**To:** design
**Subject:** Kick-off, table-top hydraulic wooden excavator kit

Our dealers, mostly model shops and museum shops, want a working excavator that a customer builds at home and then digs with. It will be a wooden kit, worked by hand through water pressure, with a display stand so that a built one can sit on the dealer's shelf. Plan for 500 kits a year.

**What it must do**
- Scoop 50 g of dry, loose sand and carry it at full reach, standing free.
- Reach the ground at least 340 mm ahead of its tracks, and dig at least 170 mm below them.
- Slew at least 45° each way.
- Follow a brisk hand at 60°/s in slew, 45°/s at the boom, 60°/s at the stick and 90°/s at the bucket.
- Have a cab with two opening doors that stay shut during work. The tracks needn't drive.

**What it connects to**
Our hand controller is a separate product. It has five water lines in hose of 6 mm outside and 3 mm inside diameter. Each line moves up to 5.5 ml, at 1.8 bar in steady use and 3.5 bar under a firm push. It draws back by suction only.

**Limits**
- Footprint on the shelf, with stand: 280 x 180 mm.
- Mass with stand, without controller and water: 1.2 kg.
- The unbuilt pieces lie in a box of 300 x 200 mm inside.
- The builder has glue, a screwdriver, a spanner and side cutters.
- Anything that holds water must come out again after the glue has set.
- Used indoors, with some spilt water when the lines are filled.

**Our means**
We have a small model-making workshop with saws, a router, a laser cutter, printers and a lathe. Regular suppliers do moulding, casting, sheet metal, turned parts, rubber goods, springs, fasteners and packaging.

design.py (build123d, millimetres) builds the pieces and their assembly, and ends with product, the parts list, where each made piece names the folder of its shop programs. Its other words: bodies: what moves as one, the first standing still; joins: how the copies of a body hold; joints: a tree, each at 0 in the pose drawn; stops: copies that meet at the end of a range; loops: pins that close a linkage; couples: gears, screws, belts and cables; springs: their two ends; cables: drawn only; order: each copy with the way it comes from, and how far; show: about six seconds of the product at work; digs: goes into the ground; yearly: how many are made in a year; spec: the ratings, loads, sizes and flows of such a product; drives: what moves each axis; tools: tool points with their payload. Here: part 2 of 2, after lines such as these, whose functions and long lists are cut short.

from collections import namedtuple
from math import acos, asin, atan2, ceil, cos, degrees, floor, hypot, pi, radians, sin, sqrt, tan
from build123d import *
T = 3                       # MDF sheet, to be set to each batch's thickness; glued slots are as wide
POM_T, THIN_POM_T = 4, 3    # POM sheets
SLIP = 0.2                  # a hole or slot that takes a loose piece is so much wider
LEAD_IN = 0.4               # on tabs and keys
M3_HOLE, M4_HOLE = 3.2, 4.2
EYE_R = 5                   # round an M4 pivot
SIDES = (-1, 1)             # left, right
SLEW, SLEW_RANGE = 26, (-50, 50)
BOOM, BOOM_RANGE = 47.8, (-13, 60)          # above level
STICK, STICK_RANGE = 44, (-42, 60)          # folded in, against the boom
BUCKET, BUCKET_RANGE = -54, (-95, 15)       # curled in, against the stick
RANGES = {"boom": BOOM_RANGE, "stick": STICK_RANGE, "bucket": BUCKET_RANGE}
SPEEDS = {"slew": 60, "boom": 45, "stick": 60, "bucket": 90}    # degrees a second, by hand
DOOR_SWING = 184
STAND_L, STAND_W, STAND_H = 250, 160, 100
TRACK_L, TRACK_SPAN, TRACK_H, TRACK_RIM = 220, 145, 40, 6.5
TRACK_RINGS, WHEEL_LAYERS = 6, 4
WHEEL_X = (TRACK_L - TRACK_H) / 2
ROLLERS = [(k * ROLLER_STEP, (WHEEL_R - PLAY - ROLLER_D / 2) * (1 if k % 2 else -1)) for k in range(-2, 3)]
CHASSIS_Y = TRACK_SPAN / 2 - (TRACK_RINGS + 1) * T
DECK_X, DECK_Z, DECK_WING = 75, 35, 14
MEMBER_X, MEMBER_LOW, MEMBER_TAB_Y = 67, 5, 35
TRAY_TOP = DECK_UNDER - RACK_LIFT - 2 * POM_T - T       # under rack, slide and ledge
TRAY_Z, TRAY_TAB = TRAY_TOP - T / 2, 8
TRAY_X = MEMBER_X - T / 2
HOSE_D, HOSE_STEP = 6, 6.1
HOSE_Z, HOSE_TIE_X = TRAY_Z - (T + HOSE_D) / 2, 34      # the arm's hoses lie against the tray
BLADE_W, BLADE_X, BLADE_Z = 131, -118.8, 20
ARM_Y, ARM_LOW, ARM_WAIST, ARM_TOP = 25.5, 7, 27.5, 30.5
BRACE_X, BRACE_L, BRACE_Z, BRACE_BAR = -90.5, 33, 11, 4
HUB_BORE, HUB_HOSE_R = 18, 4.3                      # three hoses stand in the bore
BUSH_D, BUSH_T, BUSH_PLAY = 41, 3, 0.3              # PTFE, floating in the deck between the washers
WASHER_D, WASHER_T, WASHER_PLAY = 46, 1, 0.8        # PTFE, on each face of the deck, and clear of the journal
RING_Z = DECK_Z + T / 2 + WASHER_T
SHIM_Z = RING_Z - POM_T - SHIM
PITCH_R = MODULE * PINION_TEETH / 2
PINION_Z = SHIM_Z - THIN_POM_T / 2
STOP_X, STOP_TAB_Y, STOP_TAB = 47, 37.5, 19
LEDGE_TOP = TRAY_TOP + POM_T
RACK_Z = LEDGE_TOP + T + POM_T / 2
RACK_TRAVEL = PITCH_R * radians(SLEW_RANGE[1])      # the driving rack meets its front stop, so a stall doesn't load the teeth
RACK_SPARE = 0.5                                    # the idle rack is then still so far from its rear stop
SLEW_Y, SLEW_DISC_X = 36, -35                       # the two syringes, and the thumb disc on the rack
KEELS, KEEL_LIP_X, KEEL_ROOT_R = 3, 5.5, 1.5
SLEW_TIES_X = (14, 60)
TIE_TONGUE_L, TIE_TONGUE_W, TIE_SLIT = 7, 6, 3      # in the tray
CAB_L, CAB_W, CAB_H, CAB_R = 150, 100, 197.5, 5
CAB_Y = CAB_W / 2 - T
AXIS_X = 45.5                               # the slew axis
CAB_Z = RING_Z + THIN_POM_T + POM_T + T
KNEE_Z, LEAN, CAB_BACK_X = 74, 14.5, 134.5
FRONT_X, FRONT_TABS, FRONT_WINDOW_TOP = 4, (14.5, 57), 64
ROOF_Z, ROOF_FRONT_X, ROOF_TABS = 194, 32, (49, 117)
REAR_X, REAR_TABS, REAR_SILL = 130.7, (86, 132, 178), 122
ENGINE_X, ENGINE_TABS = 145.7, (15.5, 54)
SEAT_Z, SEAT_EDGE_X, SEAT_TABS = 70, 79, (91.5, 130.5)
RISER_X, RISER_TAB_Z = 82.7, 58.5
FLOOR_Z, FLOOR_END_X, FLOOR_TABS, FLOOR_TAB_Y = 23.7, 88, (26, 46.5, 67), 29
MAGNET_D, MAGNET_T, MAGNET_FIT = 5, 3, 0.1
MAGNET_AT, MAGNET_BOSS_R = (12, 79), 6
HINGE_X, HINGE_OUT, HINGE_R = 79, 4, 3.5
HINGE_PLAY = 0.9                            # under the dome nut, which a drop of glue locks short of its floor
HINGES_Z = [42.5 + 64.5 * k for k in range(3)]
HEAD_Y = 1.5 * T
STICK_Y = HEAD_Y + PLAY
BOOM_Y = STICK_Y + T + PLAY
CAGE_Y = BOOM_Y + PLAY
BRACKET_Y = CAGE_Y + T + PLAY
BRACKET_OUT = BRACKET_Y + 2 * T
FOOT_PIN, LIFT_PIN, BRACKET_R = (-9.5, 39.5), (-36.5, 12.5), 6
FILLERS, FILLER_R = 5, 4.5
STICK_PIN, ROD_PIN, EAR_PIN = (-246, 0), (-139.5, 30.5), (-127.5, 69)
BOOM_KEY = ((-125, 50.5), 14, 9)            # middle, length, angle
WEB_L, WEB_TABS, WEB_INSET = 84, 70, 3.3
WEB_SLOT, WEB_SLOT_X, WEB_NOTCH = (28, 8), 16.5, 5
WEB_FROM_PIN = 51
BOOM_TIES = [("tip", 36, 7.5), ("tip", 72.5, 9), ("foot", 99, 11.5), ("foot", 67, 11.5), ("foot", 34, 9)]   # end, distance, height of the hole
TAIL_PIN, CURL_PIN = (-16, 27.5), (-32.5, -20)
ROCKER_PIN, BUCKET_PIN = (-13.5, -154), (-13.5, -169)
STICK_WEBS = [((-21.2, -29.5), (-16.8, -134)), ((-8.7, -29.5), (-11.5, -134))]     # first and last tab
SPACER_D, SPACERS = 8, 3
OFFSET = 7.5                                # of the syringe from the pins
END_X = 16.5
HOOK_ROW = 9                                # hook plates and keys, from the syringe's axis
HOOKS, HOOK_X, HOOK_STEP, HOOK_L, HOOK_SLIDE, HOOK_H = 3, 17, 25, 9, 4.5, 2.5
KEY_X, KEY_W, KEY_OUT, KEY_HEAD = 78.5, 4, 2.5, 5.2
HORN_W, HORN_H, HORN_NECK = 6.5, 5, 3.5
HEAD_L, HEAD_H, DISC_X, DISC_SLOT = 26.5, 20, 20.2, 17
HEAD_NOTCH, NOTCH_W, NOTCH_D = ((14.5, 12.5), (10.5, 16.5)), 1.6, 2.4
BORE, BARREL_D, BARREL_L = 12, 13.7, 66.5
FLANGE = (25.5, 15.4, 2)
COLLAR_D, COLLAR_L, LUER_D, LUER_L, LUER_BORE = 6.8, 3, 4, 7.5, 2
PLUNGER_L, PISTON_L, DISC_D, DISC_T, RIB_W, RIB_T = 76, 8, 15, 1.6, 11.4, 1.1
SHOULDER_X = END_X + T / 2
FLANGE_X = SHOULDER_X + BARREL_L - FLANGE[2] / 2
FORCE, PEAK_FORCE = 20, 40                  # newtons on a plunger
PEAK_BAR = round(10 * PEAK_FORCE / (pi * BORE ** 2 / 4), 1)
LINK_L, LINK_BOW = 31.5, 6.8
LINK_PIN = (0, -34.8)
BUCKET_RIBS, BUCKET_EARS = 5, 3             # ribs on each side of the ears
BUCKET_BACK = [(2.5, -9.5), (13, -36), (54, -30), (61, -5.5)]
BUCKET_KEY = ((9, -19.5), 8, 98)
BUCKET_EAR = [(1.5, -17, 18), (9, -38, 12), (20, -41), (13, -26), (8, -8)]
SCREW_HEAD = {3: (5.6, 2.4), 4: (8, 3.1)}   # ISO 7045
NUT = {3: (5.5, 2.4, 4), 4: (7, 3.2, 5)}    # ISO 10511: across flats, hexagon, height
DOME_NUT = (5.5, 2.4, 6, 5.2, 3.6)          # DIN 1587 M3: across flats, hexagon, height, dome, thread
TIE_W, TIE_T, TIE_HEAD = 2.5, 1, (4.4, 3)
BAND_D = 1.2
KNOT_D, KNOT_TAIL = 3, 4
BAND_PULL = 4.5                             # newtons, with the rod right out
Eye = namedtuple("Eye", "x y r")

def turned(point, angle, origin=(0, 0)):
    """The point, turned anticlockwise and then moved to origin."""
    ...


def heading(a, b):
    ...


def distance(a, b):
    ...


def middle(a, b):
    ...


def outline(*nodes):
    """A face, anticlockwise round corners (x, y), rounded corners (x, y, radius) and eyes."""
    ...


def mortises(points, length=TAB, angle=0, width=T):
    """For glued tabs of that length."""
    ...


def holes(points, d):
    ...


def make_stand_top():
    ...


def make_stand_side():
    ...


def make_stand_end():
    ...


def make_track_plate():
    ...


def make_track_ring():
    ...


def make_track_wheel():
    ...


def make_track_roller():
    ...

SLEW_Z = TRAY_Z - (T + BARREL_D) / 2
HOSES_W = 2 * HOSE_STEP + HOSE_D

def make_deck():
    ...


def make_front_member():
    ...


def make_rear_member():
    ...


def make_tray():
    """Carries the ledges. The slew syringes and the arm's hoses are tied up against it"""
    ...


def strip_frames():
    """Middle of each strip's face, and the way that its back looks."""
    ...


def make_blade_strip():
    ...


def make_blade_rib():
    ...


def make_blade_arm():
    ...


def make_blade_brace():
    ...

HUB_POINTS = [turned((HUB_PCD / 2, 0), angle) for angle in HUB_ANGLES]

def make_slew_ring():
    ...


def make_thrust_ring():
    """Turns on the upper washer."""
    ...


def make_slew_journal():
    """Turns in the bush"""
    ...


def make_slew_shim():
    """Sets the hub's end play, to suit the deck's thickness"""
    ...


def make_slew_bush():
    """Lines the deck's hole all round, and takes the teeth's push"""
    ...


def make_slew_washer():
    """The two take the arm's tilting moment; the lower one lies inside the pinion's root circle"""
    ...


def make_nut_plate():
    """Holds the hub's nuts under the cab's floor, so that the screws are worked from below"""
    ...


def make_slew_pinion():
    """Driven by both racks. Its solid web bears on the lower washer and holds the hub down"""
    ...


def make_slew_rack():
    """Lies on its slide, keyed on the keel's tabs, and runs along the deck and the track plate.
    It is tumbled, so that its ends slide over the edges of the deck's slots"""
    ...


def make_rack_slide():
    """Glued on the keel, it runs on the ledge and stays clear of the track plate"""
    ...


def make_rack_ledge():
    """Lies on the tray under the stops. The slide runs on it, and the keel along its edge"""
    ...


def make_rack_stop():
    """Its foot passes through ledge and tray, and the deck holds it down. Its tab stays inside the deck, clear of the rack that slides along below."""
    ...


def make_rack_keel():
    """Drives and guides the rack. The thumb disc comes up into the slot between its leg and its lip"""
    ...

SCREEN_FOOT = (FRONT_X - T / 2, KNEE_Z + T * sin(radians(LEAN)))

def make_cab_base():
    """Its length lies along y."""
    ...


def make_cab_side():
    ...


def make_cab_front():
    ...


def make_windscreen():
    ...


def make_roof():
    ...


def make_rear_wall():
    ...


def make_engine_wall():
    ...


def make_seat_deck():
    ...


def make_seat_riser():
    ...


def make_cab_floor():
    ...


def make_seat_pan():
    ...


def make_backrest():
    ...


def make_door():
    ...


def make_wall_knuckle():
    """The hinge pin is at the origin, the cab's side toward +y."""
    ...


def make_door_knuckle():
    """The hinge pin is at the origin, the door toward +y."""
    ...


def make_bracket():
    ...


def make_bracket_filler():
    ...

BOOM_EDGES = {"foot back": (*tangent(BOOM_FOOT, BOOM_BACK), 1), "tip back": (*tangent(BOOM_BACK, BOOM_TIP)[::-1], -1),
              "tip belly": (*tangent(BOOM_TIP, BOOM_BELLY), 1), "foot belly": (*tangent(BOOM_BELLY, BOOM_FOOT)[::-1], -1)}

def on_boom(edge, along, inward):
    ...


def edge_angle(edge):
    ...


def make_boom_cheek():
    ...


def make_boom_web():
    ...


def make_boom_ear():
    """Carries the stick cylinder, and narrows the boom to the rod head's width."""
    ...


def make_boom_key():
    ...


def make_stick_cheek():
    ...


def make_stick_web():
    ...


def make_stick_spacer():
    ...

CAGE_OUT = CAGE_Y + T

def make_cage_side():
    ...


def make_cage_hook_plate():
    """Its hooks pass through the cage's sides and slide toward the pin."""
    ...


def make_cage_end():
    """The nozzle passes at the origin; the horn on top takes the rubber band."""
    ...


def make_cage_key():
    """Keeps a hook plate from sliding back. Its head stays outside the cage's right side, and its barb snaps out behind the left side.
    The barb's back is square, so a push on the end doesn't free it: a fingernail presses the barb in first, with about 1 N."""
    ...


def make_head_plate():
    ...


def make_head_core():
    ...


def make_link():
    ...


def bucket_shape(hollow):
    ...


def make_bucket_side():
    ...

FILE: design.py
def make_bucket_rib():
    with BuildPart() as part:
        extrude(bucket_shape(hollow=True), amount=T, dir=(0, 0, 1))
    return part.part


def make_bucket_ear():
    key_at, key_l, key_angle = BUCKET_KEY
    with BuildPart() as part:
        with BuildSketch():
            add(bucket_shape(hollow=True))
            add(outline(Eye(0, 0, EYE_R), BUCKET_EAR[0], Eye(*LINK_PIN, EYE_R), *BUCKET_EAR[1:]))
            holes([(0, 0), LINK_PIN], M4_HOLE)
            mortises([key_at], key_l, key_angle)
        extrude(amount=T, dir=(0, 0, 1))
    return part.part


BUCKET_LAYERS = BUCKET_EARS + 2 * BUCKET_RIBS + 2


def make_bucket_key():
    with BuildPart() as part:
        with BuildSketch() as sketch:
            Rectangle(BUCKET_KEY[1], BUCKET_LAYERS * T)
            chamfer(sketch.vertices(), LEAD_IN)
        extrude(amount=T)
    return part.part


# ================================================================ bought parts
def make_barrel():
    """Along z, with its shoulder at 0 and the nozzle below; the flange is long in x."""
    long, short, thick = FLANGE
    with BuildPart() as part:
        with BuildSketch(Plane.XZ):
            Polygon((LUER_BORE / 2, -COLLAR_L - LUER_L), (LUER_D / 2, -COLLAR_L - LUER_L), (LUER_D / 2 + 0.03 * LUER_L, -COLLAR_L),
                    (COLLAR_D / 2, -COLLAR_L), (COLLAR_D / 2, 0), (BARREL_D / 2, 0), (BARREL_D / 2, BARREL_L),
                    (BORE / 2, BARREL_L), (BORE / 2, 1), (LUER_BORE / 2, 1), align=None)
        revolve(axis=Axis.Z)
        with BuildSketch(Plane.XY.offset(BARREL_L - thick)):
            Ellipse(long / 2, short / 2)
            Circle(BORE / 2, mode=Mode.SUBTRACT)
        extrude(amount=thick)
    return part.part


def make_plunger():
    """The middle of the thumb disc is at the origin, the piston below."""
    stem = PLUNGER_L - PISTON_L
    with BuildPart() as part:
        Cylinder(DISC_D / 2, DISC_T)
        with BuildSketch():
            Rectangle(RIB_W, RIB_T)
            Rectangle(RIB_T, RIB_W)
        extrude(amount=-stem)
        with BuildSketch(Plane.XY.offset(-stem)):
            Circle(RIB_W / 2 + 0.1)
        extrude(amount=RIB_T)
    return part.part


def make_piston():
    """Rubber, with two sealing lips; its origin is the plunger's."""
    back, front, r = PISTON_L - PLUNGER_L, -PLUNGER_L, BORE / 2
    with BuildPart() as part:
        with BuildSketch(Plane.XZ):
            Polygon((0, front), (r, front + 0.5), (r, front + 2), (r - 0.6, front + 2.6), (r - 0.6, back - 2.1), (r, back - 1.5), (r, back), (0, back), align=None)
        revolve(axis=Axis.Z)
    return part.part


def make_screw(d, length):
    head_d, head_h = SCREW_HEAD[d]
    with BuildPart() as part:
        with BuildSketch(Plane.XZ):
            with BuildLine():
                Polyline((0, head_h), (0, -length), (d / 2 - 0.4, -length), (d / 2, 0.4 - length), (d / 2, 0), (head_d / 2, 0), (head_d / 2, 0.42 * head_h))
                TangentArc((head_d / 2, 0.42 * head_h), (0.3 * head_d, head_h), tangent=(-0.15, 1))
                Line((0.3 * head_d, head_h), (0, head_h))
            make_face()
        revolve(axis=Axis.Z)
        with BuildSketch(Plane.XY.offset(head_h)):
            Rectangle(1.1 * d, 0.22 * d)
            Rectangle(0.22 * d, 1.1 * d)
        extrude(amount=-0.6 * head_h, mode=Mode.SUBTRACT)
    return part.part


def make_nut(d):
    flats, hexagon, height = NUT[d]
    with BuildPart() as part:
        with BuildSketch():
            RegularPolygon(flats / 2, 6, major_radius=False)
        extrude(amount=hexagon)
        Cylinder(0.47 * flats, height, align=(Align.CENTER, Align.CENTER, Align.MIN))
        fillet(part.edges().sort_by(Axis.Z)[-1], 0.6)
        Cylinder(d / 2, 2 * height, mode=Mode.SUBTRACT)
    return part.part


def make_dome_nut():
    flats, hexagon, height, dome_d, thread_l = DOME_NUT
    with BuildPart() as part:
        with BuildSketch():
            RegularPolygon(flats / 2, 6, major_radius=False)
        extrude(amount=hexagon)
        Cylinder(dome_d / 2, height, align=(Align.CENTER, Align.CENTER, Align.MIN))
        fillet(part.edges().sort_by(Axis.Z)[-1], dome_d / 2 - 0.2)
        Cylinder(3 / 2, 2 * thread_l, mode=Mode.SUBTRACT)
    return part.part


def make_magnet():
    with BuildPart() as part:
        with BuildSketch():
            Circle(MAGNET_D / 2)
        extrude(amount=MAGNET_T)
    return part.part


HOSE_Y = BOOM_Y + T + HOSE_D / 2 + 0.1
HOSE_DROP = 4                               # the hose's middle, below a tie's hole


def make_boom_tie(height):
    """Through the cheek's hole, round the hose and back through the web; x is outward, y up from the boom's belly."""
    inner, face, r = WEB_SLOT[1] / 2 - 0.1, BOOM_Y + T, HOSE_D / 2 + 0.15
    loop = outline((inner, -0.05, 0.3), (face + 0.4, -0.05, 0.3), Eye(HOSE_Y, height - HOSE_DROP, r), (inner, height - HOSE_DROP + r, 0.3))
    head_w, head_h = TIE_HEAD
    with BuildPart() as part:
        with BuildSketch():
            add(loop)
            offset(amount=TIE_T)
            add(loop, mode=Mode.SUBTRACT)
        extrude(amount=TIE_W / 2, both=True)
        with Locations((inner - TIE_T / 2 - head_h / 2, head_w / 2 - TIE_T)):
            Box(head_h, head_w, head_w)
    return part.part


def tray_tie(r, spread, tongue):
    """Round what lies against the tray's underside, and over a tongue of that width"""
    top = r + T
    head_w, head_h = TIE_HEAD
    loop = outline(*[Eye(y, 0, r) for y in sorted({-spread, spread})], (tongue / 2, top), (-tongue / 2, top))
    with BuildPart() as part:
        with BuildSketch():
            add(loop)
            offset(amount=TIE_T)
            add(loop, mode=Mode.SUBTRACT)
        extrude(amount=TIE_W / 2, both=True)
        with Locations((spread + r + 0.3 + head_h / 2, 0)):
            Box(head_h, head_w, head_w)
    return part.part


def make_slew_tie():
    return tray_tie(BARREL_D / 2, 0, TIE_TONGUE_W)


def make_hose_tie():
    """Takes a pull on the arm's three hoses."""
    return tray_tie(HOSE_D / 2, HOSE_STEP, HOSES_W)


def band_path(length):
    """From the cage's horn over its key to the notch in the rod head, in the cylinder's coordinates."""
    r = BAND_D / 2 + 0.05
    horn = Vector(END_X - T / 2 - r, HORN_NECK / 2 + r, OFFSET + HOOK_ROW + T / 2 + r)
    key = Vector(KEY_X + T / 2, HEAD_Y + r, OFFSET + HOOK_ROW + KEY_W / 2 + r + 0.1)
    notch = Vector(length - HEAD_NOTCH[0][0], HEAD_Y + r, HEAD_NOTCH[0][1])
    return [horn, key, notch, *[Vector(p.X, -p.Y, p.Z) for p in (notch, key, horn)]]


def make_band(length):
    with BuildPart() as part:
        with BuildLine() as path:
            FilletPolyline(*band_path(length), radius=BAND_D * 0.75, close=True)
        run_out = path.edges().sort_by(SortBy.LENGTH)[-1]
        with BuildSketch(Plane(run_out @ 0, z_dir=run_out % 0)):
            Circle(BAND_D / 2)
        sweep(path=path.wire())
        # The knot that shortens it lies behind the horn.
        horn = band_path(length)[0]
        with Locations((END_X - T / 2 - KNOT_D / 2 - SLIP, 0, horn.Z + KNOT_D / 2 - BAND_D / 2)):
            Sphere(KNOT_D / 2)
            Cylinder(BAND_D * 0.75, KNOT_TAIL, rotation=(0, -70, 0), align=(Align.CENTER, Align.CENTER, Align.MIN))
    return part.part


# ================================================================ where the links stand
def arm_pins(boom, stick, bucket):
    """The arm's pins in the cab's side view."""
    pins = {"foot": FOOT_PIN, "lift": LIFT_PIN}
    pins |= {n: turned(p, -boom, FOOT_PIN) for n, p in (("rod", ROD_PIN), ("ear", EAR_PIN), ("stick", STICK_PIN))}
    pins |= {n: turned(p, stick - boom, pins["stick"]) for n, p in (("tail", TAIL_PIN), ("curl", CURL_PIN), ("rocker", ROCKER_PIN), ("bucket", BUCKET_PIN))}
    pins["link"] = turned(LINK_PIN, bucket + stick - boom, pins["bucket"])
    half = distance(pins["rocker"], pins["link"]) / 2
    pins["knee"] = turned((half, -sqrt(LINK_L ** 2 - half ** 2)), heading(pins["rocker"], pins["link"]), pins["rocker"])
    return pins


# Each cylinder: the cage's pin, the rod head's pin, and how far the one lies beside the other.
CYLINDERS = {"boom": ("lift", "rod", 2 * OFFSET), "stick": ("ear", "tail", 0), "bucket": ("curl", "knee", 0)}


def cylinder(name, pins):
    """Its length and its heading."""
    base, rod, beside = CYLINDERS[name]
    length = sqrt(distance(pins[base], pins[rod]) ** 2 - beside ** 2)
    return length, heading(pins[base], pins[rod]) + degrees(atan2(beside, length))


PINS = arm_pins(BOOM, STICK, BUCKET)
TRACKS = Pos(0, 0, STAND_H)
HUB = TRACKS * Rot(0, 0, SLEW)
CAB = HUB * Pos(-AXIS_X, 0, CAB_Z)


def frame(point, angle, parent=CAB):
    """Coordinates at a point of the side view, turned anticlockwise as seen from the left."""
    return parent * Pos(point[0], 0, point[1]) * Rot(0, -angle, 0)


def level(z, t=T):
    """A piece that lies flat, with its middle at z."""
    return Pos(0, 0, z - t / 2)


def upright(y):
    """A piece whose x and y are the side view's, with its middle at y."""
    return Pos(0, y + T / 2, 0) * Rot(90, 0, 0)


def across(x, t=T):
    """A piece whose x is crosswise and whose y is up, with its middle at x."""
    return Pos(x - t / 2, 0, 0) * Location(Plane.YZ)


def lengthwise(z):
    """A level piece whose x is crosswise."""
    return level(z) * Rot(0, 0, -90)


def layers(count):
    """Middles of a stack of sheets about y = 0, from the left."""
    return [(k - (count - 1) / 2) * T for k in range(count)]


def cheeks(inner):
    return [s * (inner + T / 2) for s in SIDES]


def flipped(side, t=T):
    """A level piece, turned over for the other side of the machine."""
    return Location() if side > 0 else Pos(0, 0, t) * Rot(180, 0, 0)


ON_BOOM = frame(FOOT_PIN, -BOOM)
ON_STICK = frame(PINS["stick"], STICK - BOOM)
ON_BUCKET = frame(PINS["bucket"], BUCKET + STICK - BOOM)
ON_ROCKER = frame(PINS["knee"], heading(PINS["knee"], PINS["rocker"]))
ON_COUPLER = frame(PINS["link"], heading(PINS["link"], PINS["knee"]))
LENGTH = {name: cylinder(name, PINS)[0] for name in CYLINDERS}
ON_CAGE = {name: frame(PINS[base], cylinder(name, PINS)[1] - 180) * Rot(0, 0, 180) for name, (base, _, _) in CYLINDERS.items()}
ON_HEAD = {name: ON_CAGE[name] * Pos(LENGTH[name], 0, beside) * (Rot(0, 180, 0) if beside else Rot(0, 0, 180)) for name, (_, _, beside) in CYLINDERS.items()}
ON_STRIP = [frame(at, angle, TRACKS) for at, angle in strip_frames()]
RACK_X = {s: -s * PITCH_R * radians(SLEW) for s in SIDES}
ALONG_X = Location(Plane(origin=(0, 0, 0), x_dir=(0, 1, 0), z_dir=(1, 0, 0)))
BARRELS = [*[cage * Pos(SHOULDER_X, 0, OFFSET) * ALONG_X for cage in ON_CAGE.values()],
           *[TRACKS * Pos(TRAY_X, s * SLEW_Y, SLEW_Z) * Rot(0, 0, 180) * ALONG_X for s in SIDES]]
PLUNGERS = [*[cage * Pos(LENGTH[name] - DISC_X, 0, OFFSET) * ALONG_X for name, cage in ON_CAGE.items()],
            *[TRACKS * Pos(RACK_X[s] + SLEW_DISC_X, s * SLEW_Y, SLEW_Z) * Rot(0, 0, 180) * ALONG_X for s in SIDES]]
HINGES = [(s, CAB * Pos(HINGE_X, s * (CAB_W / 2 + HINGE_OUT), z)) for s in SIDES for z in HINGES_Z]
TIES = [(-1, 0), (-1, 1), (-1, 4), (1, 4), (-1, 2), (1, 2), (1, 3)]     # side, and which hole


def tie_place(side, hole):
    end, along, _ = BOOM_TIES[hole]
    edge = f"{end} belly"
    return frame(on_boom(edge, along, 0), edge_angle(edge) - 180 * (end == "foot"), ON_BOOM) * Rot(0, 0, 90 - 90 * side) * Location(Plane.YZ)


# Each pivot: its screw's length, half the width that it spans, and a body. The lock nut is run up only until the side play is gone,
# so the screw is free in all its links; it is listed with the outermost
# The bracket's two screws stand 5 out of their nuts, not flush, so that they pass the nylon on 3.2 sheet too
PIVOTS = {"foot": (45, BRACKET_OUT, "cab"), "lift": (45, BRACKET_OUT, "cab"),
          "rod": (30, BOOM_Y + T, "boom"), "ear": (30, CAGE_OUT, "stick cage"), "stick": (30, BOOM_Y + T, "boom"),
          "curl": (30, CAGE_OUT, "bucket cage"), "rocker": (30, BOOM_Y + T, "rocker"), "knee": (30, BOOM_Y + T, "rocker"),
          "tail": (25, STICK_Y + T, "stick"), "bucket": (25, STICK_Y + T, "stick"), "link": (25, STICK_Y + T, "coupler")}


def pivot_end(pin, side):
    """Heads are on the right, nuts on the left."""
    return frame(PINS[pin], 0) * Pos(0, side * PIVOTS[pin][1], 0) * Rot(-90 * side, 0, 0)


def pivot_screws(length):
    return [pivot_end(pin, 1) for pin, (long, _, _) in PIVOTS.items() if long == length]


def each(piece, places):
    return [place * piece for place in places]


if __name__ == "__main__":
    assembly = Compound(children=[
        level(STAND_H - T / 2) * make_stand_top(),  # Stand top-1
        *each(make_stand_side(), [upright(y) for y in cheeks(STAND_W / 2 - T)]),  # Stand side
        *each(make_stand_end(), [across(x) for x in cheeks(STAND_L / 2 - T)]),  # Stand end
        *each(make_track_plate(), [frame((0, TRACK_H / 2), 0, TRACKS) * upright(y) for y in cheeks(CHASSIS_Y)]),  # Track plate
        *each(make_track_ring(), [frame((0, TRACK_H / 2), 0, TRACKS) * upright(s * (CHASSIS_Y + (k + 1.5) * T)) for s in SIDES for k in range(TRACK_RINGS)]),  # Track ring
        *each(make_track_wheel(), [frame((e * WHEEL_X, TRACK_H / 2), 90 + 90 * e, TRACKS) * upright(s * (CHASSIS_Y + (k + 1.5) * T)) for s in SIDES for k in range(WHEEL_LAYERS) for e in SIDES]),  # Track wheel
        *each(make_track_roller(), [frame((x, TRACK_H / 2 + z), 0, TRACKS) * upright(s * (CHASSIS_Y + (k + 1.5) * T)) for s in SIDES for k in range(WHEEL_LAYERS) for x, z in ROLLERS]),  # Track roller
        TRACKS * level(DECK_Z) * make_deck(),  # Deck-1
        TRACKS * across(-MEMBER_X) * make_front_member(),  # Front member-1
        TRACKS * across(MEMBER_X) * make_rear_member(),  # Rear member-1
        TRACKS * level(TRAY_Z) * make_tray(),  # Tray-1
        *each(make_blade_arm(), [TRACKS * upright(s * ARM_Y) for s in SIDES]),  # Blade arm
        TRACKS * Pos(BRACE_X, 0) * level(BRACE_Z) * make_blade_brace(),  # Blade brace-1
        *each(make_blade_strip(), [strip * across(T / 2) for strip in ON_STRIP]),  # Blade strip
        *each(make_blade_rib(), [TRACKS * upright(y) for y in cheeks(BLADE_W / 2 - T)]),  # Blade rib
        *each(make_rack_ledge(), [TRACKS * Pos(0, 0, TRAY_TOP) * flipped(s, POM_T) for s in SIDES]),  # Rack ledge
        *each(make_rack_stop(), [TRACKS * Pos(e * STOP_X, 0) * Rot(0, 0, 90 - 90 * s) * across(0, POM_T) for s in SIDES for e in SIDES]),  # Rack stop
        *each(make_slew_rack(), [TRACKS * Pos(RACK_X[s], 0) * level(RACK_Z, POM_T) * flipped(s, POM_T) for s in SIDES]),  # Slew rack
        *each(make_rack_slide(), [TRACKS * Pos(RACK_X[s], 0, LEDGE_TOP) * flipped(s) for s in SIDES]),  # Rack slide
        *each(make_rack_keel(), [TRACKS * Pos(RACK_X[s], s * SLEW_Y) * upright(y) for s in SIDES for y in layers(KEELS)]),  # Rack keel
        TRACKS * level(DECK_Z, BUSH_T) * make_slew_bush(),  # Slew bush-1
        *each(make_slew_washer(), [TRACKS * level(DECK_Z + s * (T + WASHER_T) / 2, WASHER_T) for s in SIDES]),  # Slew washer
        HUB * Pos(0, 0, RING_Z + THIN_POM_T) * make_slew_ring(),  # Slew ring-1
        HUB * Pos(0, 0, RING_Z) * make_thrust_ring(),  # Thrust ring-1
        HUB * Pos(0, 0, RING_Z - POM_T) * make_slew_journal(),  # Slew journal-1
        HUB * Pos(0, 0, SHIM_Z) * make_slew_shim(),  # Slew shim-1
        HUB * Pos(0, 0, CAB_Z) * make_nut_plate(),  # Nut plate-1
        HUB * level(PINION_Z, THIN_POM_T) * make_slew_pinion(),  # Slew pinion-1
        CAB * lengthwise(-T / 2) * make_cab_base(),  # Cab base-1
        *each(make_bracket(), [CAB * upright(s * (BRACKET_Y + (k + 0.5) * T)) for s in SIDES for k in range(2)]),  # Bracket
        *each(make_bracket_filler(), [CAB * upright(y) for y in layers(FILLERS)]),  # Bracket filler
        *each(make_cab_side(), [CAB * upright(y) for y in cheeks(CAB_Y)]),  # Cab side
        CAB * across(FRONT_X) * make_cab_front(),  # Cab front-1
        frame(SCREEN_FOOT, -LEAN) * across(T / 2) * make_windscreen(),  # Windscreen-1
        CAB * lengthwise(ROOF_Z) * make_roof(),  # Roof-1
        CAB * across(REAR_X) * make_rear_wall(),  # Rear wall-1
        CAB * across(ENGINE_X) * make_engine_wall(),  # Engine wall-1
        CAB * lengthwise(SEAT_Z) * make_seat_deck(),  # Seat deck-1
        CAB * across(RISER_X) * make_seat_riser(),  # Seat riser-1
        CAB * lengthwise(FLOOR_Z) * make_cab_floor(),  # Cab floor-1
        CAB * lengthwise(SEAT_Z + T) * make_seat_pan(),  # Seat pan-1
        CAB * across(REAR_X - T) * make_backrest(),  # Backrest-1
        *each(make_door(), [CAB * upright(y) for y in cheeks(CAB_W / 2)]),  # Door
        *each(make_wall_knuckle(), [hinge * level(0) * flipped(-s) for s, hinge in HINGES]),  # Wall knuckle
        *each(make_door_knuckle(), [hinge * level(T) * flipped(-s) for s, hinge in HINGES]),  # Door knuckle
        *each(make_boom_cheek(), [ON_BOOM * upright(y) for y in cheeks(BOOM_Y)]),  # Boom cheek
        *each(make_boom_web(), [frame(on_boom(edge, WEB_FROM_PIN, WEB_INSET), edge_angle(edge), ON_BOOM) * level(0) for edge in BOOM_EDGES]),  # Boom web
        *each(make_boom_ear(), [ON_BOOM * upright(y) for y in cheeks(BOOM_Y - T)]),  # Boom ear
        frame(BOOM_KEY[0], BOOM_KEY[2], ON_BOOM) * level(0) * make_boom_key(),  # Boom key-1
        *each(make_stick_cheek(), [ON_STICK * upright(y) for y in cheeks(STICK_Y)]),  # Stick cheek
        *each(make_stick_web(), [frame(middle(*web), heading(*web), ON_STICK) * level(0) for web in STICK_WEBS]),  # Stick web
        *each(make_stick_spacer(), [frame(pin, 0, ON_STICK) * upright(STICK_Y - (k + 0.5) * T) for pin in (CURL_PIN, ROCKER_PIN) for k in range(SPACERS)]),  # Stick spacer
        *each(make_cage_side(), [cage * upright(y) for cage in ON_CAGE.values() for y in cheeks(CAGE_Y)]),  # Cage side
        *each(make_cage_hook_plate(), [cage * level(OFFSET + s * HOOK_ROW) for cage in ON_CAGE.values() for s in SIDES]),  # Cage hook plate
        *each(make_cage_end(), [cage * Pos(0, 0, OFFSET) * across(END_X) for cage in ON_CAGE.values()]),  # Cage end
        *each(make_cage_key(), [cage * Pos(KEY_X, 0, OFFSET + s * HOOK_ROW) * Rot(0, 90 - 90 * s, 0) * across(0) for cage in ON_CAGE.values() for s in SIDES]),  # Cage key
        *each(make_head_plate(), [head * upright(s * T) for head in ON_HEAD.values() for s in SIDES]),  # Head plate
        *each(make_head_core(), [head * upright(0) for head in ON_HEAD.values()]),  # Head core
        *each(make_link(), [*[ON_ROCKER * upright(y) for y in cheeks(BOOM_Y)], *[ON_COUPLER * upright(y) for y in cheeks(STICK_Y)]]),  # Link
        *each(make_bucket_side(), [ON_BUCKET * upright(y) for y in cheeks((BUCKET_LAYERS / 2 - 1) * T)]),  # Bucket side
        *each(make_bucket_rib(), [ON_BUCKET * upright(s * (HEAD_Y + (k + 0.5) * T)) for s in SIDES for k in range(BUCKET_RIBS)]),  # Bucket rib
        *each(make_bucket_ear(), [ON_BUCKET * upright(y) for y in layers(BUCKET_EARS)]),  # Bucket ear
        frame(BUCKET_KEY[0], BUCKET_KEY[2], ON_BUCKET) * level(0) * make_bucket_key(),  # Bucket key-1
        *each(make_barrel(), BARRELS),  # Syringe barrel
        *each(make_plunger(), PLUNGERS),  # Syringe plunger
        *each(make_piston(), PLUNGERS),  # Syringe piston
        *each(make_screw(4, 45), pivot_screws(45)),  # Pivot screw 45
        *each(make_screw(4, 30), pivot_screws(30)),  # Pivot screw 30
        *each(make_screw(4, 25), pivot_screws(25)),  # Pivot screw 25
        *each(make_nut(4), [pivot_end(pin, -1) for pin in PIVOTS]),  # Pivot nut
        *each(make_screw(3, 10), [hinge * Pos(0, 0, -T / 2) * Rot(180, 0, 0) for _, hinge in HINGES]),  # Hinge screw
        *each(make_dome_nut(), [hinge * Pos(0, 0, 1.5 * T + HINGE_PLAY) for _, hinge in HINGES]),  # Hinge nut
        *each(make_screw(3, 25), [HUB * Pos(*p, PINION_Z - THIN_POM_T / 2) * Rot(180, 0, 0) for p in HUB_POINTS]),  # Hub screw
        *each(make_nut(3), [HUB * Pos(*p, CAB_Z) for p in HUB_POINTS]),  # Hub nut
        *each(make_magnet(), [frame(MAGNET_AT, 0) * upright(y) for inner in (CAB_Y, CAB_W / 2) for y in cheeks(inner)]),  # Magnet
        *each(make_boom_tie(BOOM_TIES[0][2]), [tie_place(*tie) for tie in TIES[:1]]),  # Short tie
        *each(make_boom_tie(BOOM_TIES[1][2]), [tie_place(*tie) for tie in TIES[1:4]]),  # Middle tie
        *each(make_boom_tie(BOOM_TIES[2][2]), [tie_place(*tie) for tie in TIES[4:]]),  # Long tie

        *each(make_slew_tie(), [TRACKS * Pos(x, s * SLEW_Y, SLEW_Z) * Rot(0, 0, 90 + 90 * s) * Location(Plane.YZ) for s in SIDES for x in SLEW_TIES_X]),  # Slew tie
        TRACKS * Pos(HOSE_TIE_X, 0, HOSE_Z) * Location(Plane.YZ) * make_hose_tie(),  # Hose tie-1
        ON_CAGE["stick"] * make_band(LENGTH["stick"]),  # Stick band-1
        ON_CAGE["bucket"] * make_band(LENGTH["bucket"]),  # Bucket band-1
    ])


# ================================================================ the product
def spot(where, x=0, y=0, z=0):
    return [round(v, 3) for v in (where * Pos(x, y, z)).position]


def way(where, x, y, z):
    return [round(v, 6) for v in ((where * Pos(x, y, z)).position - where.position).normalized()]


def named(piece, *numbers):
    return [f"{piece}-{n}" for n in numbers]


def run(piece, count, first=1):
    return named(piece, *range(first, first + count))


def joined(a, b, how="glue"):
    """Each of the first copies to each of the second."""
    return [[one, other, how] for one in a for other in b]


def stacked(copies):
    return [[a, b, "glue"] for a, b in zip(copies, copies[1:])]


def put(copies, direction=None, travel=20, **more):
    step = {"put": [copies] if isinstance(copies, str) else copies, **more}
    return step | {"from": direction, "travel": travel} if direction else step


def group(name, steps):
    return {"group": name, "steps": steps}


UP, DOWN, FORE, AFT = [0, 0, 1], [0, 0, -1], [-1, 0, 0], [1, 0, 0]
OUT = {s: [0, s, 0] for s in SIDES}
ARM_OUT = {s: way(CAB, 0, s, 0) for s in SIDES}
LEFT, RIGHT = ARM_OUT.values()
HAND = {-1: "left", 1: "right"}
SCREW = {pin: f"Pivot screw {long}-{[p for p in PIVOTS if PIVOTS[p][0] == long].index(pin) + 1}" for pin, (long, _, _) in PIVOTS.items()}
PIVOT_NUT = {pin: f"Pivot nut-{k + 1}" for k, pin in enumerate(PIVOTS)}
HUB_SCREWS = len(HUB_POINTS)
BOOM_TIE_COPIES = ["Short tie-1", *run("Middle tie", 3), *run("Long tie", 3)]
CAB_WALLS = ["Engine wall-1", "Seat deck-1", "Rear wall-1", "Windscreen-1", "Roof-1"]
BUCKET_STACK = ["Bucket side-2", *run("Bucket rib", BUCKET_RIBS, BUCKET_RIBS + 1)[::-1], *run("Bucket ear", BUCKET_EARS)[::-1], *run("Bucket rib", BUCKET_RIBS), "Bucket side-1"]

bodies = {
    "ground": ["Stand top-1"],
    "cab": ["Cab base-1", "Slew ring-1", "Thrust ring-1", "Slew journal-1", "Slew shim-1", "Slew pinion-1", "Nut plate-1", *run("Hub screw", HUB_SCREWS), *run("Hub nut", HUB_SCREWS),
            *run("Bracket", 4), *run("Bracket filler", FILLERS), *run("Cab side", 2), "Cab front-1", "Cab floor-1", "Seat riser-1", *CAB_WALLS, "Seat pan-1", "Backrest-1",
            *run("Wall knuckle", 6), *run("Hinge screw", 6), *run("Hinge nut", 6), *run("Magnet", 2)],
    "boom": [*run("Boom cheek", 2), *run("Boom web", 4), *run("Boom ear", 2), "Boom key-1", *BOOM_TIE_COPIES],
    "stick": [*run("Stick cheek", 2), *run("Stick web", 2), *run("Stick spacer", 2 * SPACERS)],
    "bucket": [*BUCKET_STACK, "Bucket key-1"],
    "rocker": run("Link", 2),
    "coupler": run("Link", 2, 3),
    # A band stretches between its cage and its rod head, and is listed with the cage
    "stick cage": ["Stick band-1"],
    "bucket cage": ["Bucket band-1"],
}
# The glue is cyanoacrylate. It doesn't take on POM or PTFE, so those pieces are bolted or captive.
joins = [
    *joined(["Stand top-1", *run("Stand end", 2)], run("Stand side", 2)), *joined(["Stand top-1"], run("Stand end", 2)),
    *joined(["Deck-1", "Tray-1"], ["Front member-1", "Rear member-1"]),
    *joined(["Deck-1", "Tray-1", "Front member-1", "Rear member-1"], run("Track plate", 2)),
    *joined(run("Blade arm", 2), ["Front member-1", "Blade brace-1", *run("Blade strip", 3)]), *joined(run("Blade rib", 2), run("Blade strip", 3)),
    *joined(["Cab base-1"], [*run("Bracket", 4), *run("Bracket filler", FILLERS), *run("Cab side", 2), "Cab front-1", "Engine wall-1"]),
    ["Hose tie-1", "Tray-1", "tie"],
    *joined(["Nut plate-1"], ["Cab base-1", *run("Hub nut", HUB_SCREWS)]),
    *stacked(run("Bracket", 2)), *stacked(run("Bracket", 2, 3)), *stacked(run("Bracket filler", FILLERS)),
    *joined(run("Cab side", 2), ["Cab front-1", "Cab floor-1", "Seat riser-1", *CAB_WALLS]), *joined(["Cab floor-1"], ["Cab front-1", "Seat riser-1", *run("Bracket", 4)]),
    *stacked(["Seat deck-1", "Seat pan-1", "Backrest-1", "Rear wall-1"]),
    *joined(run("Boom cheek", 2), [*run("Boom web", 4), "Boom key-1"]), *joined(run("Boom ear", 2), ["Boom key-1"]),
    *joined(run("Stick cheek", 2), run("Stick web", 2)),
    *stacked(["Stick cheek-2", *run("Stick spacer", SPACERS)]), *stacked(["Stick cheek-2", *run("Stick spacer", SPACERS, SPACERS + 1)]),
    *stacked(BUCKET_STACK), *joined(["Bucket key-1"], run("Bucket side", 2)),
    *[[tie, f"Boom cheek-{1 if side < 0 else 2}", "tie"] for tie, (side, _) in zip(BOOM_TIE_COPIES, TIES)],
]
for pin, (_, _, body) in PIVOTS.items():
    bodies.setdefault(body, []).extend([SCREW[pin], PIVOT_NUT[pin]])


def syringe(n):
    return [f"Syringe {part}-{n}" for part in ("barrel", "plunger", "piston")]


def pinned(pin):
    return [put(SCREW[pin], RIGHT, PIVOTS[pin][0] + 5), put(PIVOT_NUT[pin], LEFT, 12)]


# What the machine has on both sides.
track_steps, stop_steps, slew_steps, door_steps = [], [], [], []
for k, s in enumerate(SIDES):
    n, hand = k + 1, HAND[s]
    plate, rings = f"Track plate-{n}", run("Track ring", TRACK_RINGS, k * TRACK_RINGS + 1)
    discs = [[*run("Track wheel", 2, (k * WHEEL_LAYERS + layer) * 2 + 1), *run("Track roller", len(ROLLERS), (k * WHEEL_LAYERS + layer) * len(ROLLERS) + 1)] for layer in range(WHEEL_LAYERS)]
    joins += [*stacked([plate, *rings]), *[join for stack in zip(*discs) for join in stacked([plate, *stack])], [rings[-1], "Stand top-1", "rests"]]
    # Seven of the kit's M4 screws stand in the axle holes while a track is glued. They place the wheels and rollers, the wheels place each ring,
    # and the ring clocks their teeth. The outer rings go round spare wheels, laid in dry; screws and spares come out again.
    courses = [step for layer, ring in zip(discs, rings) for step in (layer, ring)] + rings[WHEEL_LAYERS:]
    track_steps += [group(f"{hand} track", [put(plate), *[put(course, OUT[s]) for course in courses]]), put(f"@{hand} track", OUT[s])]

    ledge, slide, rack = f"Rack ledge-{n}", f"Rack slide-{n}", f"Slew rack-{n}"
    keels, stops, ties = run("Rack keel", KEELS, KEELS * k + 1), run("Rack stop", 2, 2 * k + 1), run("Slew tie", 2, 2 * k + 1)
    barrel, plunger, piston = syringe(4 + k)
    bodies[f"{hand} rack"] = [rack, slide, *keels, plunger, piston]
    joins += [*stacked(keels), *joined(keels, [slide]), *joined(ties, [barrel, "Tray-1"], "tie")]
    stop_steps += [put(ledge, UP), group(f"{hand} rack", [put(slide), *[put(keel, DOWN) for keel in keels], put(rack, UP)]), put(f"@{hand} rack", UP, 30), put(stops, UP)]
    slew_steps += [put(syringe(4 + k), DOWN, 40), put(ties, in_place="tied")]

    door, wall = f"Door-{n}", f"Cab side-{n}"
    bodies[f"{hand} door"] = [door, *run("Door knuckle", 3, 3 * k + 1), f"Magnet-{n + 2}"]
    joins += [*joined([door], bodies[f"{hand} door"][1:]), *joined([wall], [*run("Wall knuckle", 3, 3 * k + 1), f"Magnet-{n}"]), [f"Boom ear-{n}", f"Boom cheek-{n}", "glue"]]
    joins += [join for h in range(3 * k + 1, 3 * k + 4) for join in stacked([f"Wall knuckle-{h}", f"Hinge screw-{h}", f"Hinge nut-{h}"])]
    hinges = [step for h in range(3 * k + 1, 3 * k + 4) for step in (
        group(f"hinge {h}", [put(f"Wall knuckle-{h}"), put(f"Door knuckle-{h}", UP), put(f"Hinge screw-{h}", DOWN), put(f"Hinge nut-{h}", UP)]), put(f"@hinge {h}", ARM_OUT[s]))]
    door_steps += [put(f"Magnet-{n}", ARM_OUT[s]), group(f"{hand} door", [put(door), put(f"Magnet-{n + 2}", ARM_OUT[s]), *hinges]), put(f"@{hand} door", ARM_OUT[s])]

# The three caged cylinders have no glue, so that a syringe comes out for bleeding. Hooks and keys hold a cage together.
# A head's three layers hook over the thumb disc, and the fork in which they turn keeps them on it.
cylinder_steps = {}
for k, (name, cage) in enumerate(ON_CAGE.items()):
    sides, hooks, keys, plates = (run(piece, 2, 2 * k + 1) for piece in ("Cage side", "Cage hook plate", "Cage key", "Head plate"))
    end, core = f"Cage end-{k + 1}", f"Head core-{k + 1}"
    barrel, plunger, piston = syringe(k + 1)
    bodies[f"{name} cage"] = [*sides, *hooks, *keys, end, barrel, *bodies.get(f"{name} cage", [])]
    bodies[f"{name} rod"] = [core, *plates, plunger, piston]
    joins += joined(keys, sides[::-1], "snap")      # the barb catches behind the left side, and springs through the right on its way
    near, far = way(cage, 0, -1, 0), way(cage, 0, 1, 0)
    unhooked = [HOOK_SLIDE * v for v in way(cage, 1, 0, 0)]
    cylinder_steps[name] = [
        group(f"{name} cylinder", [
            put(syringe(k + 1)), put(core, far), put(plates[0], way(ON_HEAD[name], 0, -1, 0)), put(plates[1], way(ON_HEAD[name], 0, 1, 0)),
            put(end, way(cage, -1, 0, 0)), put(sides[1], far),
            put(hooks, path=[unhooked, [30 * v for v in near]]), put(sides[0], near, aside={hook: unhooked for hook in hooks}), put(keys, near, 35)]),
        put(f"@{name} cylinder", way(cage, 0, 0, -1 if name == "boom" else 1), 45)]

order = [
    put("Tray-1"), put("Front member-1", FORE), put("Rear member-1", AFT), *stop_steps,
    group("turntable", [put("Deck-1"), *[put(f"{piece}-1", UP) for piece in ("Slew bush", "Slew journal")], put("Slew washer-2", UP),
                        *[put(f"{piece}-1", UP) for piece in ("Thrust ring", "Slew ring", "Cab base", "Nut plate")], put(run("Hub nut", HUB_SCREWS), UP),
                        put("Slew shim-1", DOWN), put("Slew washer-1", DOWN), put("Slew pinion-1", DOWN), put(run("Hub screw", HUB_SCREWS), DOWN, 30),
                        *[put(copy, UP) for copy in [*run("Bracket filler", FILLERS), *run("Bracket", 4)]]]),
    # Both racks are pinned through their timing holes, and the cab base points straight ahead; a tooth out would show as 14 degrees.
    # The teeth enter before the tabs. The deck goes on dry, and is glued once the pins are out and the slew has been tried.
    put("@turntable", UP, 30), *track_steps,
    group("blade", [put("Blade brace-1"), put("Blade arm-1", OUT[-1]), put("Blade arm-2", OUT[1]),
                    *[put(f"Blade strip-{k + 1}", way(ON_STRIP[k], -1, 0, 0)) for k in (1, 0, 2)], put("Blade rib-1", OUT[-1]), put("Blade rib-2", OUT[1])]),
    put("@blade", FORE, 60), *slew_steps,
    group("cab", [put("Cab floor-1"), put("Cab front-1", way(CAB, -1, 0, 0)), put("Seat riser-1", UP), put("Cab side-2", RIGHT),
                  *[put(wall, LEFT, 110) for wall in CAB_WALLS], put("Seat pan-1", LEFT, 90), put("Backrest-1", LEFT, 90), put("Cab side-1", LEFT), *door_steps]),
    put("@cab", UP, 60),            # over the arm's three hoses, which are laid through the hub first
    group("boom", [put("Boom cheek-2"), put("Boom ear-2", LEFT), put("Boom key-1", LEFT), put(run("Boom web", 4), LEFT), put("Boom ear-1", LEFT), put("Boom cheek-1", LEFT)]),
    put("@boom", way(ON_BOOM, -1, 0, 0), 40), *pinned("foot"),
    *cylinder_steps["boom"], *pinned("lift"), *pinned("rod"),
    group("stick", [put("Stick cheek-2"), put(run("Stick web", 2), LEFT), *[put(named("Stick spacer", k + 1, k + 1 + SPACERS), LEFT) for k in range(SPACERS)], put("Stick cheek-1", LEFT)]),
    put("@stick", way(ON_STICK, -1, 0, 0), 40), *pinned("stick"),
    *cylinder_steps["stick"], *pinned("ear"), *pinned("tail"),
    group("bucket", [put("Bucket key-1"), *[put(layer, LEFT, 50) for layer in BUCKET_STACK]]),
    put("@bucket", way(ON_STICK, 0, 0, -1), 30), *pinned("bucket"),
    *cylinder_steps["bucket"], *pinned("curl"),
    put("Link-3", LEFT), put("Link-4", RIGHT), *pinned("link"), put("Link-1", LEFT), put("Link-2", RIGHT), *pinned("rocker"), *pinned("knee"),
    put(BOOM_TIE_COPIES, in_place="threaded"), put("Hose tie-1", in_place="tied"),
    put(["Stick band-1", "Bucket band-1"], in_place="wound"),       # stretched and hooked on
    group("stand", [put("Stand top-1"), put(run("Stand end", 2), DOWN), put("Stand side-1", OUT[-1]), put("Stand side-2", OUT[1])]),
    put("@stand", DOWN, 30),        # the machine is set down on the stand, and isn't fastened to it
]


def pivot(name, on, pin, span):
    return {"name": name, "type": "hinge", "on": on, "moves": name, "at": spot(frame(PINS[pin], 0)), "axis": RIGHT, "range": span}


def closing_pin(a, b, pin):
    return {"between": [a, b], "at": spot(frame(PINS[pin], 0)), "axis": RIGHT}


def swept(measure, name):
    """The least and the most that a measure of the pins changes over one axis's range."""
    low, high = RANGES[name]
    poses = [{"boom": BOOM, "stick": STICK, "bucket": BUCKET, name: low + (high - low) * k / 40} for k in range(41)]
    changes = [(measure(arm_pins(**pose)) - measure(PINS) + 180) % 360 - 180 for pose in poses]
    return [floor(min(changes) * 10) / 10, ceil(max(changes) * 10) / 10]


RACK_RANGE = {s: [-RACK_TRAVEL - RACK_X[s], RACK_TRAVEL + RACK_SPARE - RACK_X[s]] for s in SIDES}

# The arm's axes have no stops of their own: the joysticks' stroke ends their travel, a little before a piston bottoms.
joints = [
    {"name": "slew", "type": "hinge", "on": "ground", "moves": "cab", "at": spot(HUB, z=DECK_Z), "axis": UP, "range": [a - SLEW for a in SLEW_RANGE]},
    pivot("boom", "cab", "foot", [a - BOOM for a in BOOM_RANGE]),
    pivot("stick", "boom", "stick", [STICK - a for a in reversed(STICK_RANGE)]),
    pivot("bucket", "stick", "bucket", [BUCKET - a for a in reversed(BUCKET_RANGE)]),
    pivot("rocker", "stick", "rocker", swept(lambda p: -heading(p["rocker"], p["knee"]), "bucket")),
    pivot("coupler", "bucket", "link", swept(lambda p: heading(p["bucket"], p["link"]) - heading(p["link"], p["knee"]), "bucket")),
    *[joint for (name, (base, _, _)), on in zip(CYLINDERS.items(), ("cab", "boom", "stick")) for joint in (
        pivot(f"{name} cage", on, base, swept(lambda p: -cylinder(name, p)[1], name)),
        {"name": f"{name} rod", "type": "slide", "on": f"{name} cage", "moves": f"{name} rod", "at": spot(ON_CAGE[name], FLANGE_X, 0, OFFSET),
         "axis": way(ON_CAGE[name], 1, 0, 0), "range": swept(lambda p: cylinder(name, p)[0], name)})],
    *[{"name": f"{HAND[s]} rack", "type": "slide", "on": "ground", "moves": f"{HAND[s]} rack", "at": spot(TRACKS, 0, s * SLEW_Y, RACK_Z), "axis": AFT,
       "range": RACK_RANGE[s]} for s in SIDES],
    *[{"name": f"{HAND[s]} door", "type": "hinge", "on": "cab", "moves": f"{HAND[s]} door", "at": spot(HINGES[3 * k + 1][1]), "axis": [0, 0, -s],
       "range": [0, DOOR_SWING], "holds_by": named("Magnet", k + 1, k + 3)} for k, s in enumerate(SIDES)],
]


def hose(*points):
    return {"d": HOSE_D, "finish": "black rubber", "through": list(points)}


def via(body, where, point, direction):
    return [body, spot(where, *point), way(where, *direction)]


def nozzle(name):
    return via(f"{name} cage", ON_CAGE[name], (SHOULDER_X - COLLAR_L, 0, OFFSET), (-1, 0, 0))


def under_tie(side, hole, slant=0):
    end, along, height = BOOM_TIES[hole]
    edge = f"{end} belly"
    x, z = on_boom(edge, along, height - HOSE_DROP)
    dx, dz = turned((1, 0), edge_angle(edge) - 180 * (end == "foot") + slant)
    return via("boom", ON_BOOM, (x, side * HOSE_Y, z), (dx, 0, dz))


def into_cab(side):
    """Past the bracket, through the notch in the cab's front, and in a loop under the floor that gives boom and slew their slack."""
    return [via("cab", CAB, (-14, side * 21, 30), (0.45, 0, -0.85)), via("cab", CAB, (FRONT_X, side * 23.5, 10), (1, side * 0.6, -0.8)),
            via("cab", CAB, (30, side * 43.5, 6.5), (1, side * 0.3, 0.5)), via("cab", CAB, (50.5, side * 23.5, 19), (-0.1, -side, 0))]


def through_hub(side):
    """Down the hollow hub, and back under the tray to the rear member."""
    x, y = turned((HUB_HOSE_R, 0), 180 - 120 * side)
    return [*[via("ground", TRACKS, (x, y, z), (0, 0, -1)) for z in (CAB_Z - 1, DECK_Z)],
            *[via("ground", TRACKS, (at, side * HOSE_STEP, HOSE_Z), (1, 0, 0)) for at in (x + DECK_Z - HOSE_Z, MEMBER_X + T)]]


def off_stand(*points):
    """Over the stand's rear edge to the table, toward the joysticks."""
    return [via("ground", Location(), point, direction) for point, direction in points]


# There is no electric supply. Five closed water lines of EPDM hose, 6 x 3, each join a 5 ml syringe in the machine to a master syringe in a joystick:
# 1.8 bar for 20 N, 3.5 bar at most, about 5 ml a stroke. Lines 1 to 3 reach the bucket, stick and boom through the hollow slew hub; lines 4 and 5 push the two slew racks.
cables = [
    hose(nozzle("bucket"), via("stick", ON_STICK, (-38.5, -7, 4), (0.4, -0.4, 1)), via("stick", ON_STICK, (-14.5, -14.5, 15), (1, -0.1, -0.1)),
         under_tie(-1, 0), under_tie(-1, 1), via("boom", ON_BOOM, (-131.5, -HOSE_Y, 39), (1, 0, 0.08)), under_tie(-1, 2), under_tie(-1, 4), *into_cab(-1),
         *through_hub(-1),
         *off_stand(((130, -8, 107), (1, -0.1, -0.15)), ((206, -28, 68), (1, -0.35, -0.55)), ((350, -70, HOSE_D / 2), (1, -0.2, 0)))),
    hose(nozzle("stick"), via("boom", ON_BOOM, (-110, 10, 67), (0.7, 0.9, -1)), under_tie(1, 2, -12), under_tie(1, 3), under_tie(1, 4), *into_cab(1),
         *through_hub(1),
         *off_stand(((131, 6, 109), (1, -0.1, -0.1)), ((204, -16, 72), (1, -0.35, -0.85)), ((320, -50, HOSE_D / 2), (1, -0.2, 0)))),
    hose(nozzle("boom"), via("cab", CAB, (-8.5, 0, 8), (1, 0, 0.1)), via("cab", CAB, (22, 0, 18.5), (1, 0, 0)),
         *through_hub(0),
         *off_stand(((128, -1, 105), (1, -0.1, -0.2)), ((189, -18, 67), (1, -0.3, -0.75)), ((310, -60, HOSE_D / 2), (1, -0.3, 0)))),
    hose(via("ground", TRACKS, (TRAY_X + COLLAR_L, -SLEW_Y, SLEW_Z), (1, 0, 0)),
         *off_stand(((131, -36, 106), (1, -0.1, -0.5)), ((190, -48, 49), (1, -0.3, -1.1)), ((270, -80, HOSE_D / 2), (1, -0.4, 0)))),
    hose(via("ground", TRACKS, (TRAY_X + COLLAR_L, SLEW_Y, SLEW_Z), (1, 0, 0)),
         *off_stand(((124, 31, 108), (1, -0.15, -0.3)), ((212, 0, 69), (1, -0.4, -0.45)), ((370, -45, HOSE_D / 2), (1, -0.2, 0)))),
]


def mean_lever(name):
    """The cylinder's stroke over its axis's angle, in mm."""
    short, long = swept(lambda p: cylinder(name, p)[0], name)
    return (long - short) / radians(RANGES[name][1] - RANGES[name][0])


def end_lever(name):
    """The cylinder's lever with its rod right out, where it is least, in mm."""
    pose, end, step = {"boom": BOOM, "stick": STICK, "bucket": BUCKET}, RANGES[name][1], 0.1
    short, long = (cylinder(name, arm_pins(**pose | {name: angle}))[0] for angle in (end - step, end))
    return (long - short) / radians(step)


def drive(joint, number, lever, against=0):
    rated, peak = (round((force - against) * lever / 1000, 2) for force in (FORCE, PEAK_FORCE))
    return {"joint": joint, "by": syringe(number)[:2], "rated": rated, "peak": peak, "speed": SPEEDS[joint]}


def made(names, material, finish):
    return {name: {"folder": name.lower().replace(" ", "_"), "material": material, "finish": finish} for name in names}


def laser_cut(*names, material="MDF", finish="MDF"):
    return made(names, material, finish)


def lathe_turned(*names, material, finish):
    """For PTFE, which gives off poisonous fumes under a laser."""
    return made(names, material, finish)


def cable_tie(use):
    return {"bought": f"cable tie 2.5 x 100, {use}", "material": "PA6", "finish": "black plastic", "flexible": True, "grams": 0.2}


def band(use):
    """Knotted to 50 when slack and 95 to 145 when fitted, it pulls with 3 to 4.5 N."""
    return {"bought": f"rubber band 63 x 1.6 x 1.1, for the {use}", "material": "rubber NR", "finish": "#e0a830 rubber", "flexible": True, "grams": 0.2}


SYRINGE = "syringe 5 ml, three-part, Luer slip, as a hydraulic cylinder"

product = {
    "name": "A water-hydraulic excavator kit",
    "yearly": 500,
    "pieces": {
        **laser_cut("Stand top", "Stand side", "Stand end", "Track plate", "Track ring", "Track wheel", "Track roller", "Deck", "Front member", "Rear member", "Tray",
              "Blade arm", "Blade brace", "Blade strip", "Blade rib", "Rack slide", "Rack keel", "Nut plate", "Cab base", "Bracket", "Bracket filler",
              "Cab side", "Cab front", "Windscreen", "Roof", "Rear wall", "Engine wall", "Seat deck", "Seat riser", "Cab floor", "Seat pan", "Backrest",
              "Door", "Wall knuckle", "Door knuckle", "Boom cheek", "Boom web", "Boom ear", "Boom key", "Stick cheek", "Stick web", "Stick spacer",
              "Cage side", "Cage hook plate", "Cage end", "Cage key", "Head plate", "Head core", "Link", "Bucket side", "Bucket rib", "Bucket ear", "Bucket key"),
        **laser_cut("Rack ledge", "Rack stop", "Slew rack", "Slew ring", "Thrust ring", "Slew journal", "Slew shim", "Slew pinion", material="acetal (POM)", finish="black plastic"),
        **lathe_turned("Slew bush", "Slew washer", material="PTFE", finish="white plastic"),
        "Syringe barrel": {"bought": SYRINGE, "material": "PP", "finish": "clear", "grams": 2.5},
        "Syringe plunger": {"bought": SYRINGE, "material": "PP", "finish": "white plastic", "grams": 1.7},
        "Syringe piston": {"bought": SYRINGE, "material": "rubber", "finish": "black rubber", "grams": 0.6},
        **{f"Pivot screw {long}": {"bought": f"ISO7045 M4x{long}"} for long in (45, 30, 25)},
        "Pivot nut": {"bought": "ISO10511 M4"},
        "Hinge screw": {"bought": "ISO7045 M3x10"},
        "Hinge nut": {"bought": "DIN1587 M3"},
        "Hub screw": {"bought": "ISO7045 M3x25"},
        "Hub nut": {"bought": "ISO10511 M3"},
        "Magnet": {"bought": "MAGNET 5x3"},
        "Short tie": cable_tie("short loop"), "Middle tie": cable_tie("middle loop"), "Long tie": cable_tie("long loop"), "Slew tie": cable_tie("round a syringe"), "Hose tie": cable_tie("round three hoses"),
        "Stick band": band("stick"), "Bucket band": band("bucket"),
    },
    "bodies": bodies,
    "joins": joins,
    "joints": joints,
    "loops": [closing_pin("boom rod", "boom", "rod"), closing_pin("stick rod", "stick", "tail"), closing_pin("coupler", "rocker", "knee"), closing_pin("bucket rod", "rocker", "knee")],
    "couples": [{"follows": f"{HAND[s]} rack", "drive": "slew", "ratio": -s * PITCH_R * pi / 180, "between": [f"Slew rack-{k + 1}", "Slew pinion-1"]} for k, s in enumerate(SIDES)],
    "stops": [*[{"joint": "slew", "at": end - SLEW, "between": [f"Slew rack-{k + 1}", f"Rack stop-{2 * k + 1}"]} for k, end in enumerate(SLEW_RANGE)],
              *[{"joint": f"{HAND[s]} rack", "at": at, "between": [f"Slew rack-{k + 1}", f"Rack stop-{2 * k + j + 1}"]} for k, s in enumerate(SIDES) for j, at in enumerate(RACK_RANGE[s])],
              *[{"joint": f"{HAND[s]} door", "at": at, "between": [f"Door-{k + 1}", f"Cab side-{k + 1}"]} for k, s in enumerate(SIDES) for at in (0, DOOR_SWING)]],
    "springs": [{"copy": f"{name.capitalize()} band-1", "from": [f"{name} cage", spot(ON_CAGE[name], END_X - T / 2 - BAND_D / 2, 0, OFFSET + HOOK_ROW + T / 2 + BAND_D / 2)],
                 "to": [f"{name} rod", spot(ON_HEAD[name], HEAD_NOTCH[0][0], 0, HEAD_NOTCH[0][1])]} for name in ("stick", "bucket")],
    # Syringe 5 slews the cab one way, and syringe 4 the other way with the same torque
    # Torques are for pushing, before friction. The boom's lever is nearly even, and its mean is taken. Stick and bucket are rated
    # at the end of the digging stroke, less their band's pull; in mid-stroke they give 0.5 N m.
    # A syringe pulls with about 8 N of suction only: the boom comes down by its weight, and the bands help to open stick and bucket
    "drives": [drive("slew", 5, PITCH_R), drive("boom", 1, mean_lever("boom")),
               drive("stick", 2, end_lever("stick"), BAND_PULL), drive("bucket", 3, end_lever("bucket"), BAND_PULL)],
    # The payload is a bucket of dry sand. The machine stands free, on the stand or the table; at full reach ahead about 60 g lean it onto its blade.
    "tools": [{"on": "Bucket ear-2", "at": spot(ON_BUCKET, BUCKET_BACK[-1][0], 0, BUCKET_BACK[-1][1]), "payload_kg": 0.05}],
    "digs": [*BUCKET_STACK, "Bucket key-1"],
    "cables": cables,
    "order": order,
    "show": [
        {"move": {"slew": -26, "boom": -15, "stick": 55, "bucket": 40}, "seconds": 1.3},
        {"move": {"boom": -43, "stick": 35}, "seconds": 1},
        {"move": {"boom": -36, "stick": 5, "bucket": -55}, "seconds": 1.2},
        {"move": {"boom": 5, "slew": -66, "stick": 20}, "seconds": 1.5},
        {"move": {"stick": 55, "bucket": 40}, "seconds": 1},
        {"move": {"slew": 0, "boom": 0, "stick": 0, "bucket": 0}, "seconds": 1.3},
    ],
    "spec": {"grams": 1000,
             "loads": [{"in": f"Syringe barrel-{k + 1}", "bar": PEAK_BAR} for k in range(len(BARRELS))],
             "flows": [{"of": "water", "bar": PEAK_BAR, "in": spot(barrel, z=1 - COLLAR_L - LUER_L), "out": spot(plunger, z=-1 - PLUNGER_L), "bore": LUER_BORE}
                       for barrel, plunger in zip(BARRELS, PLUNGERS)]},
}
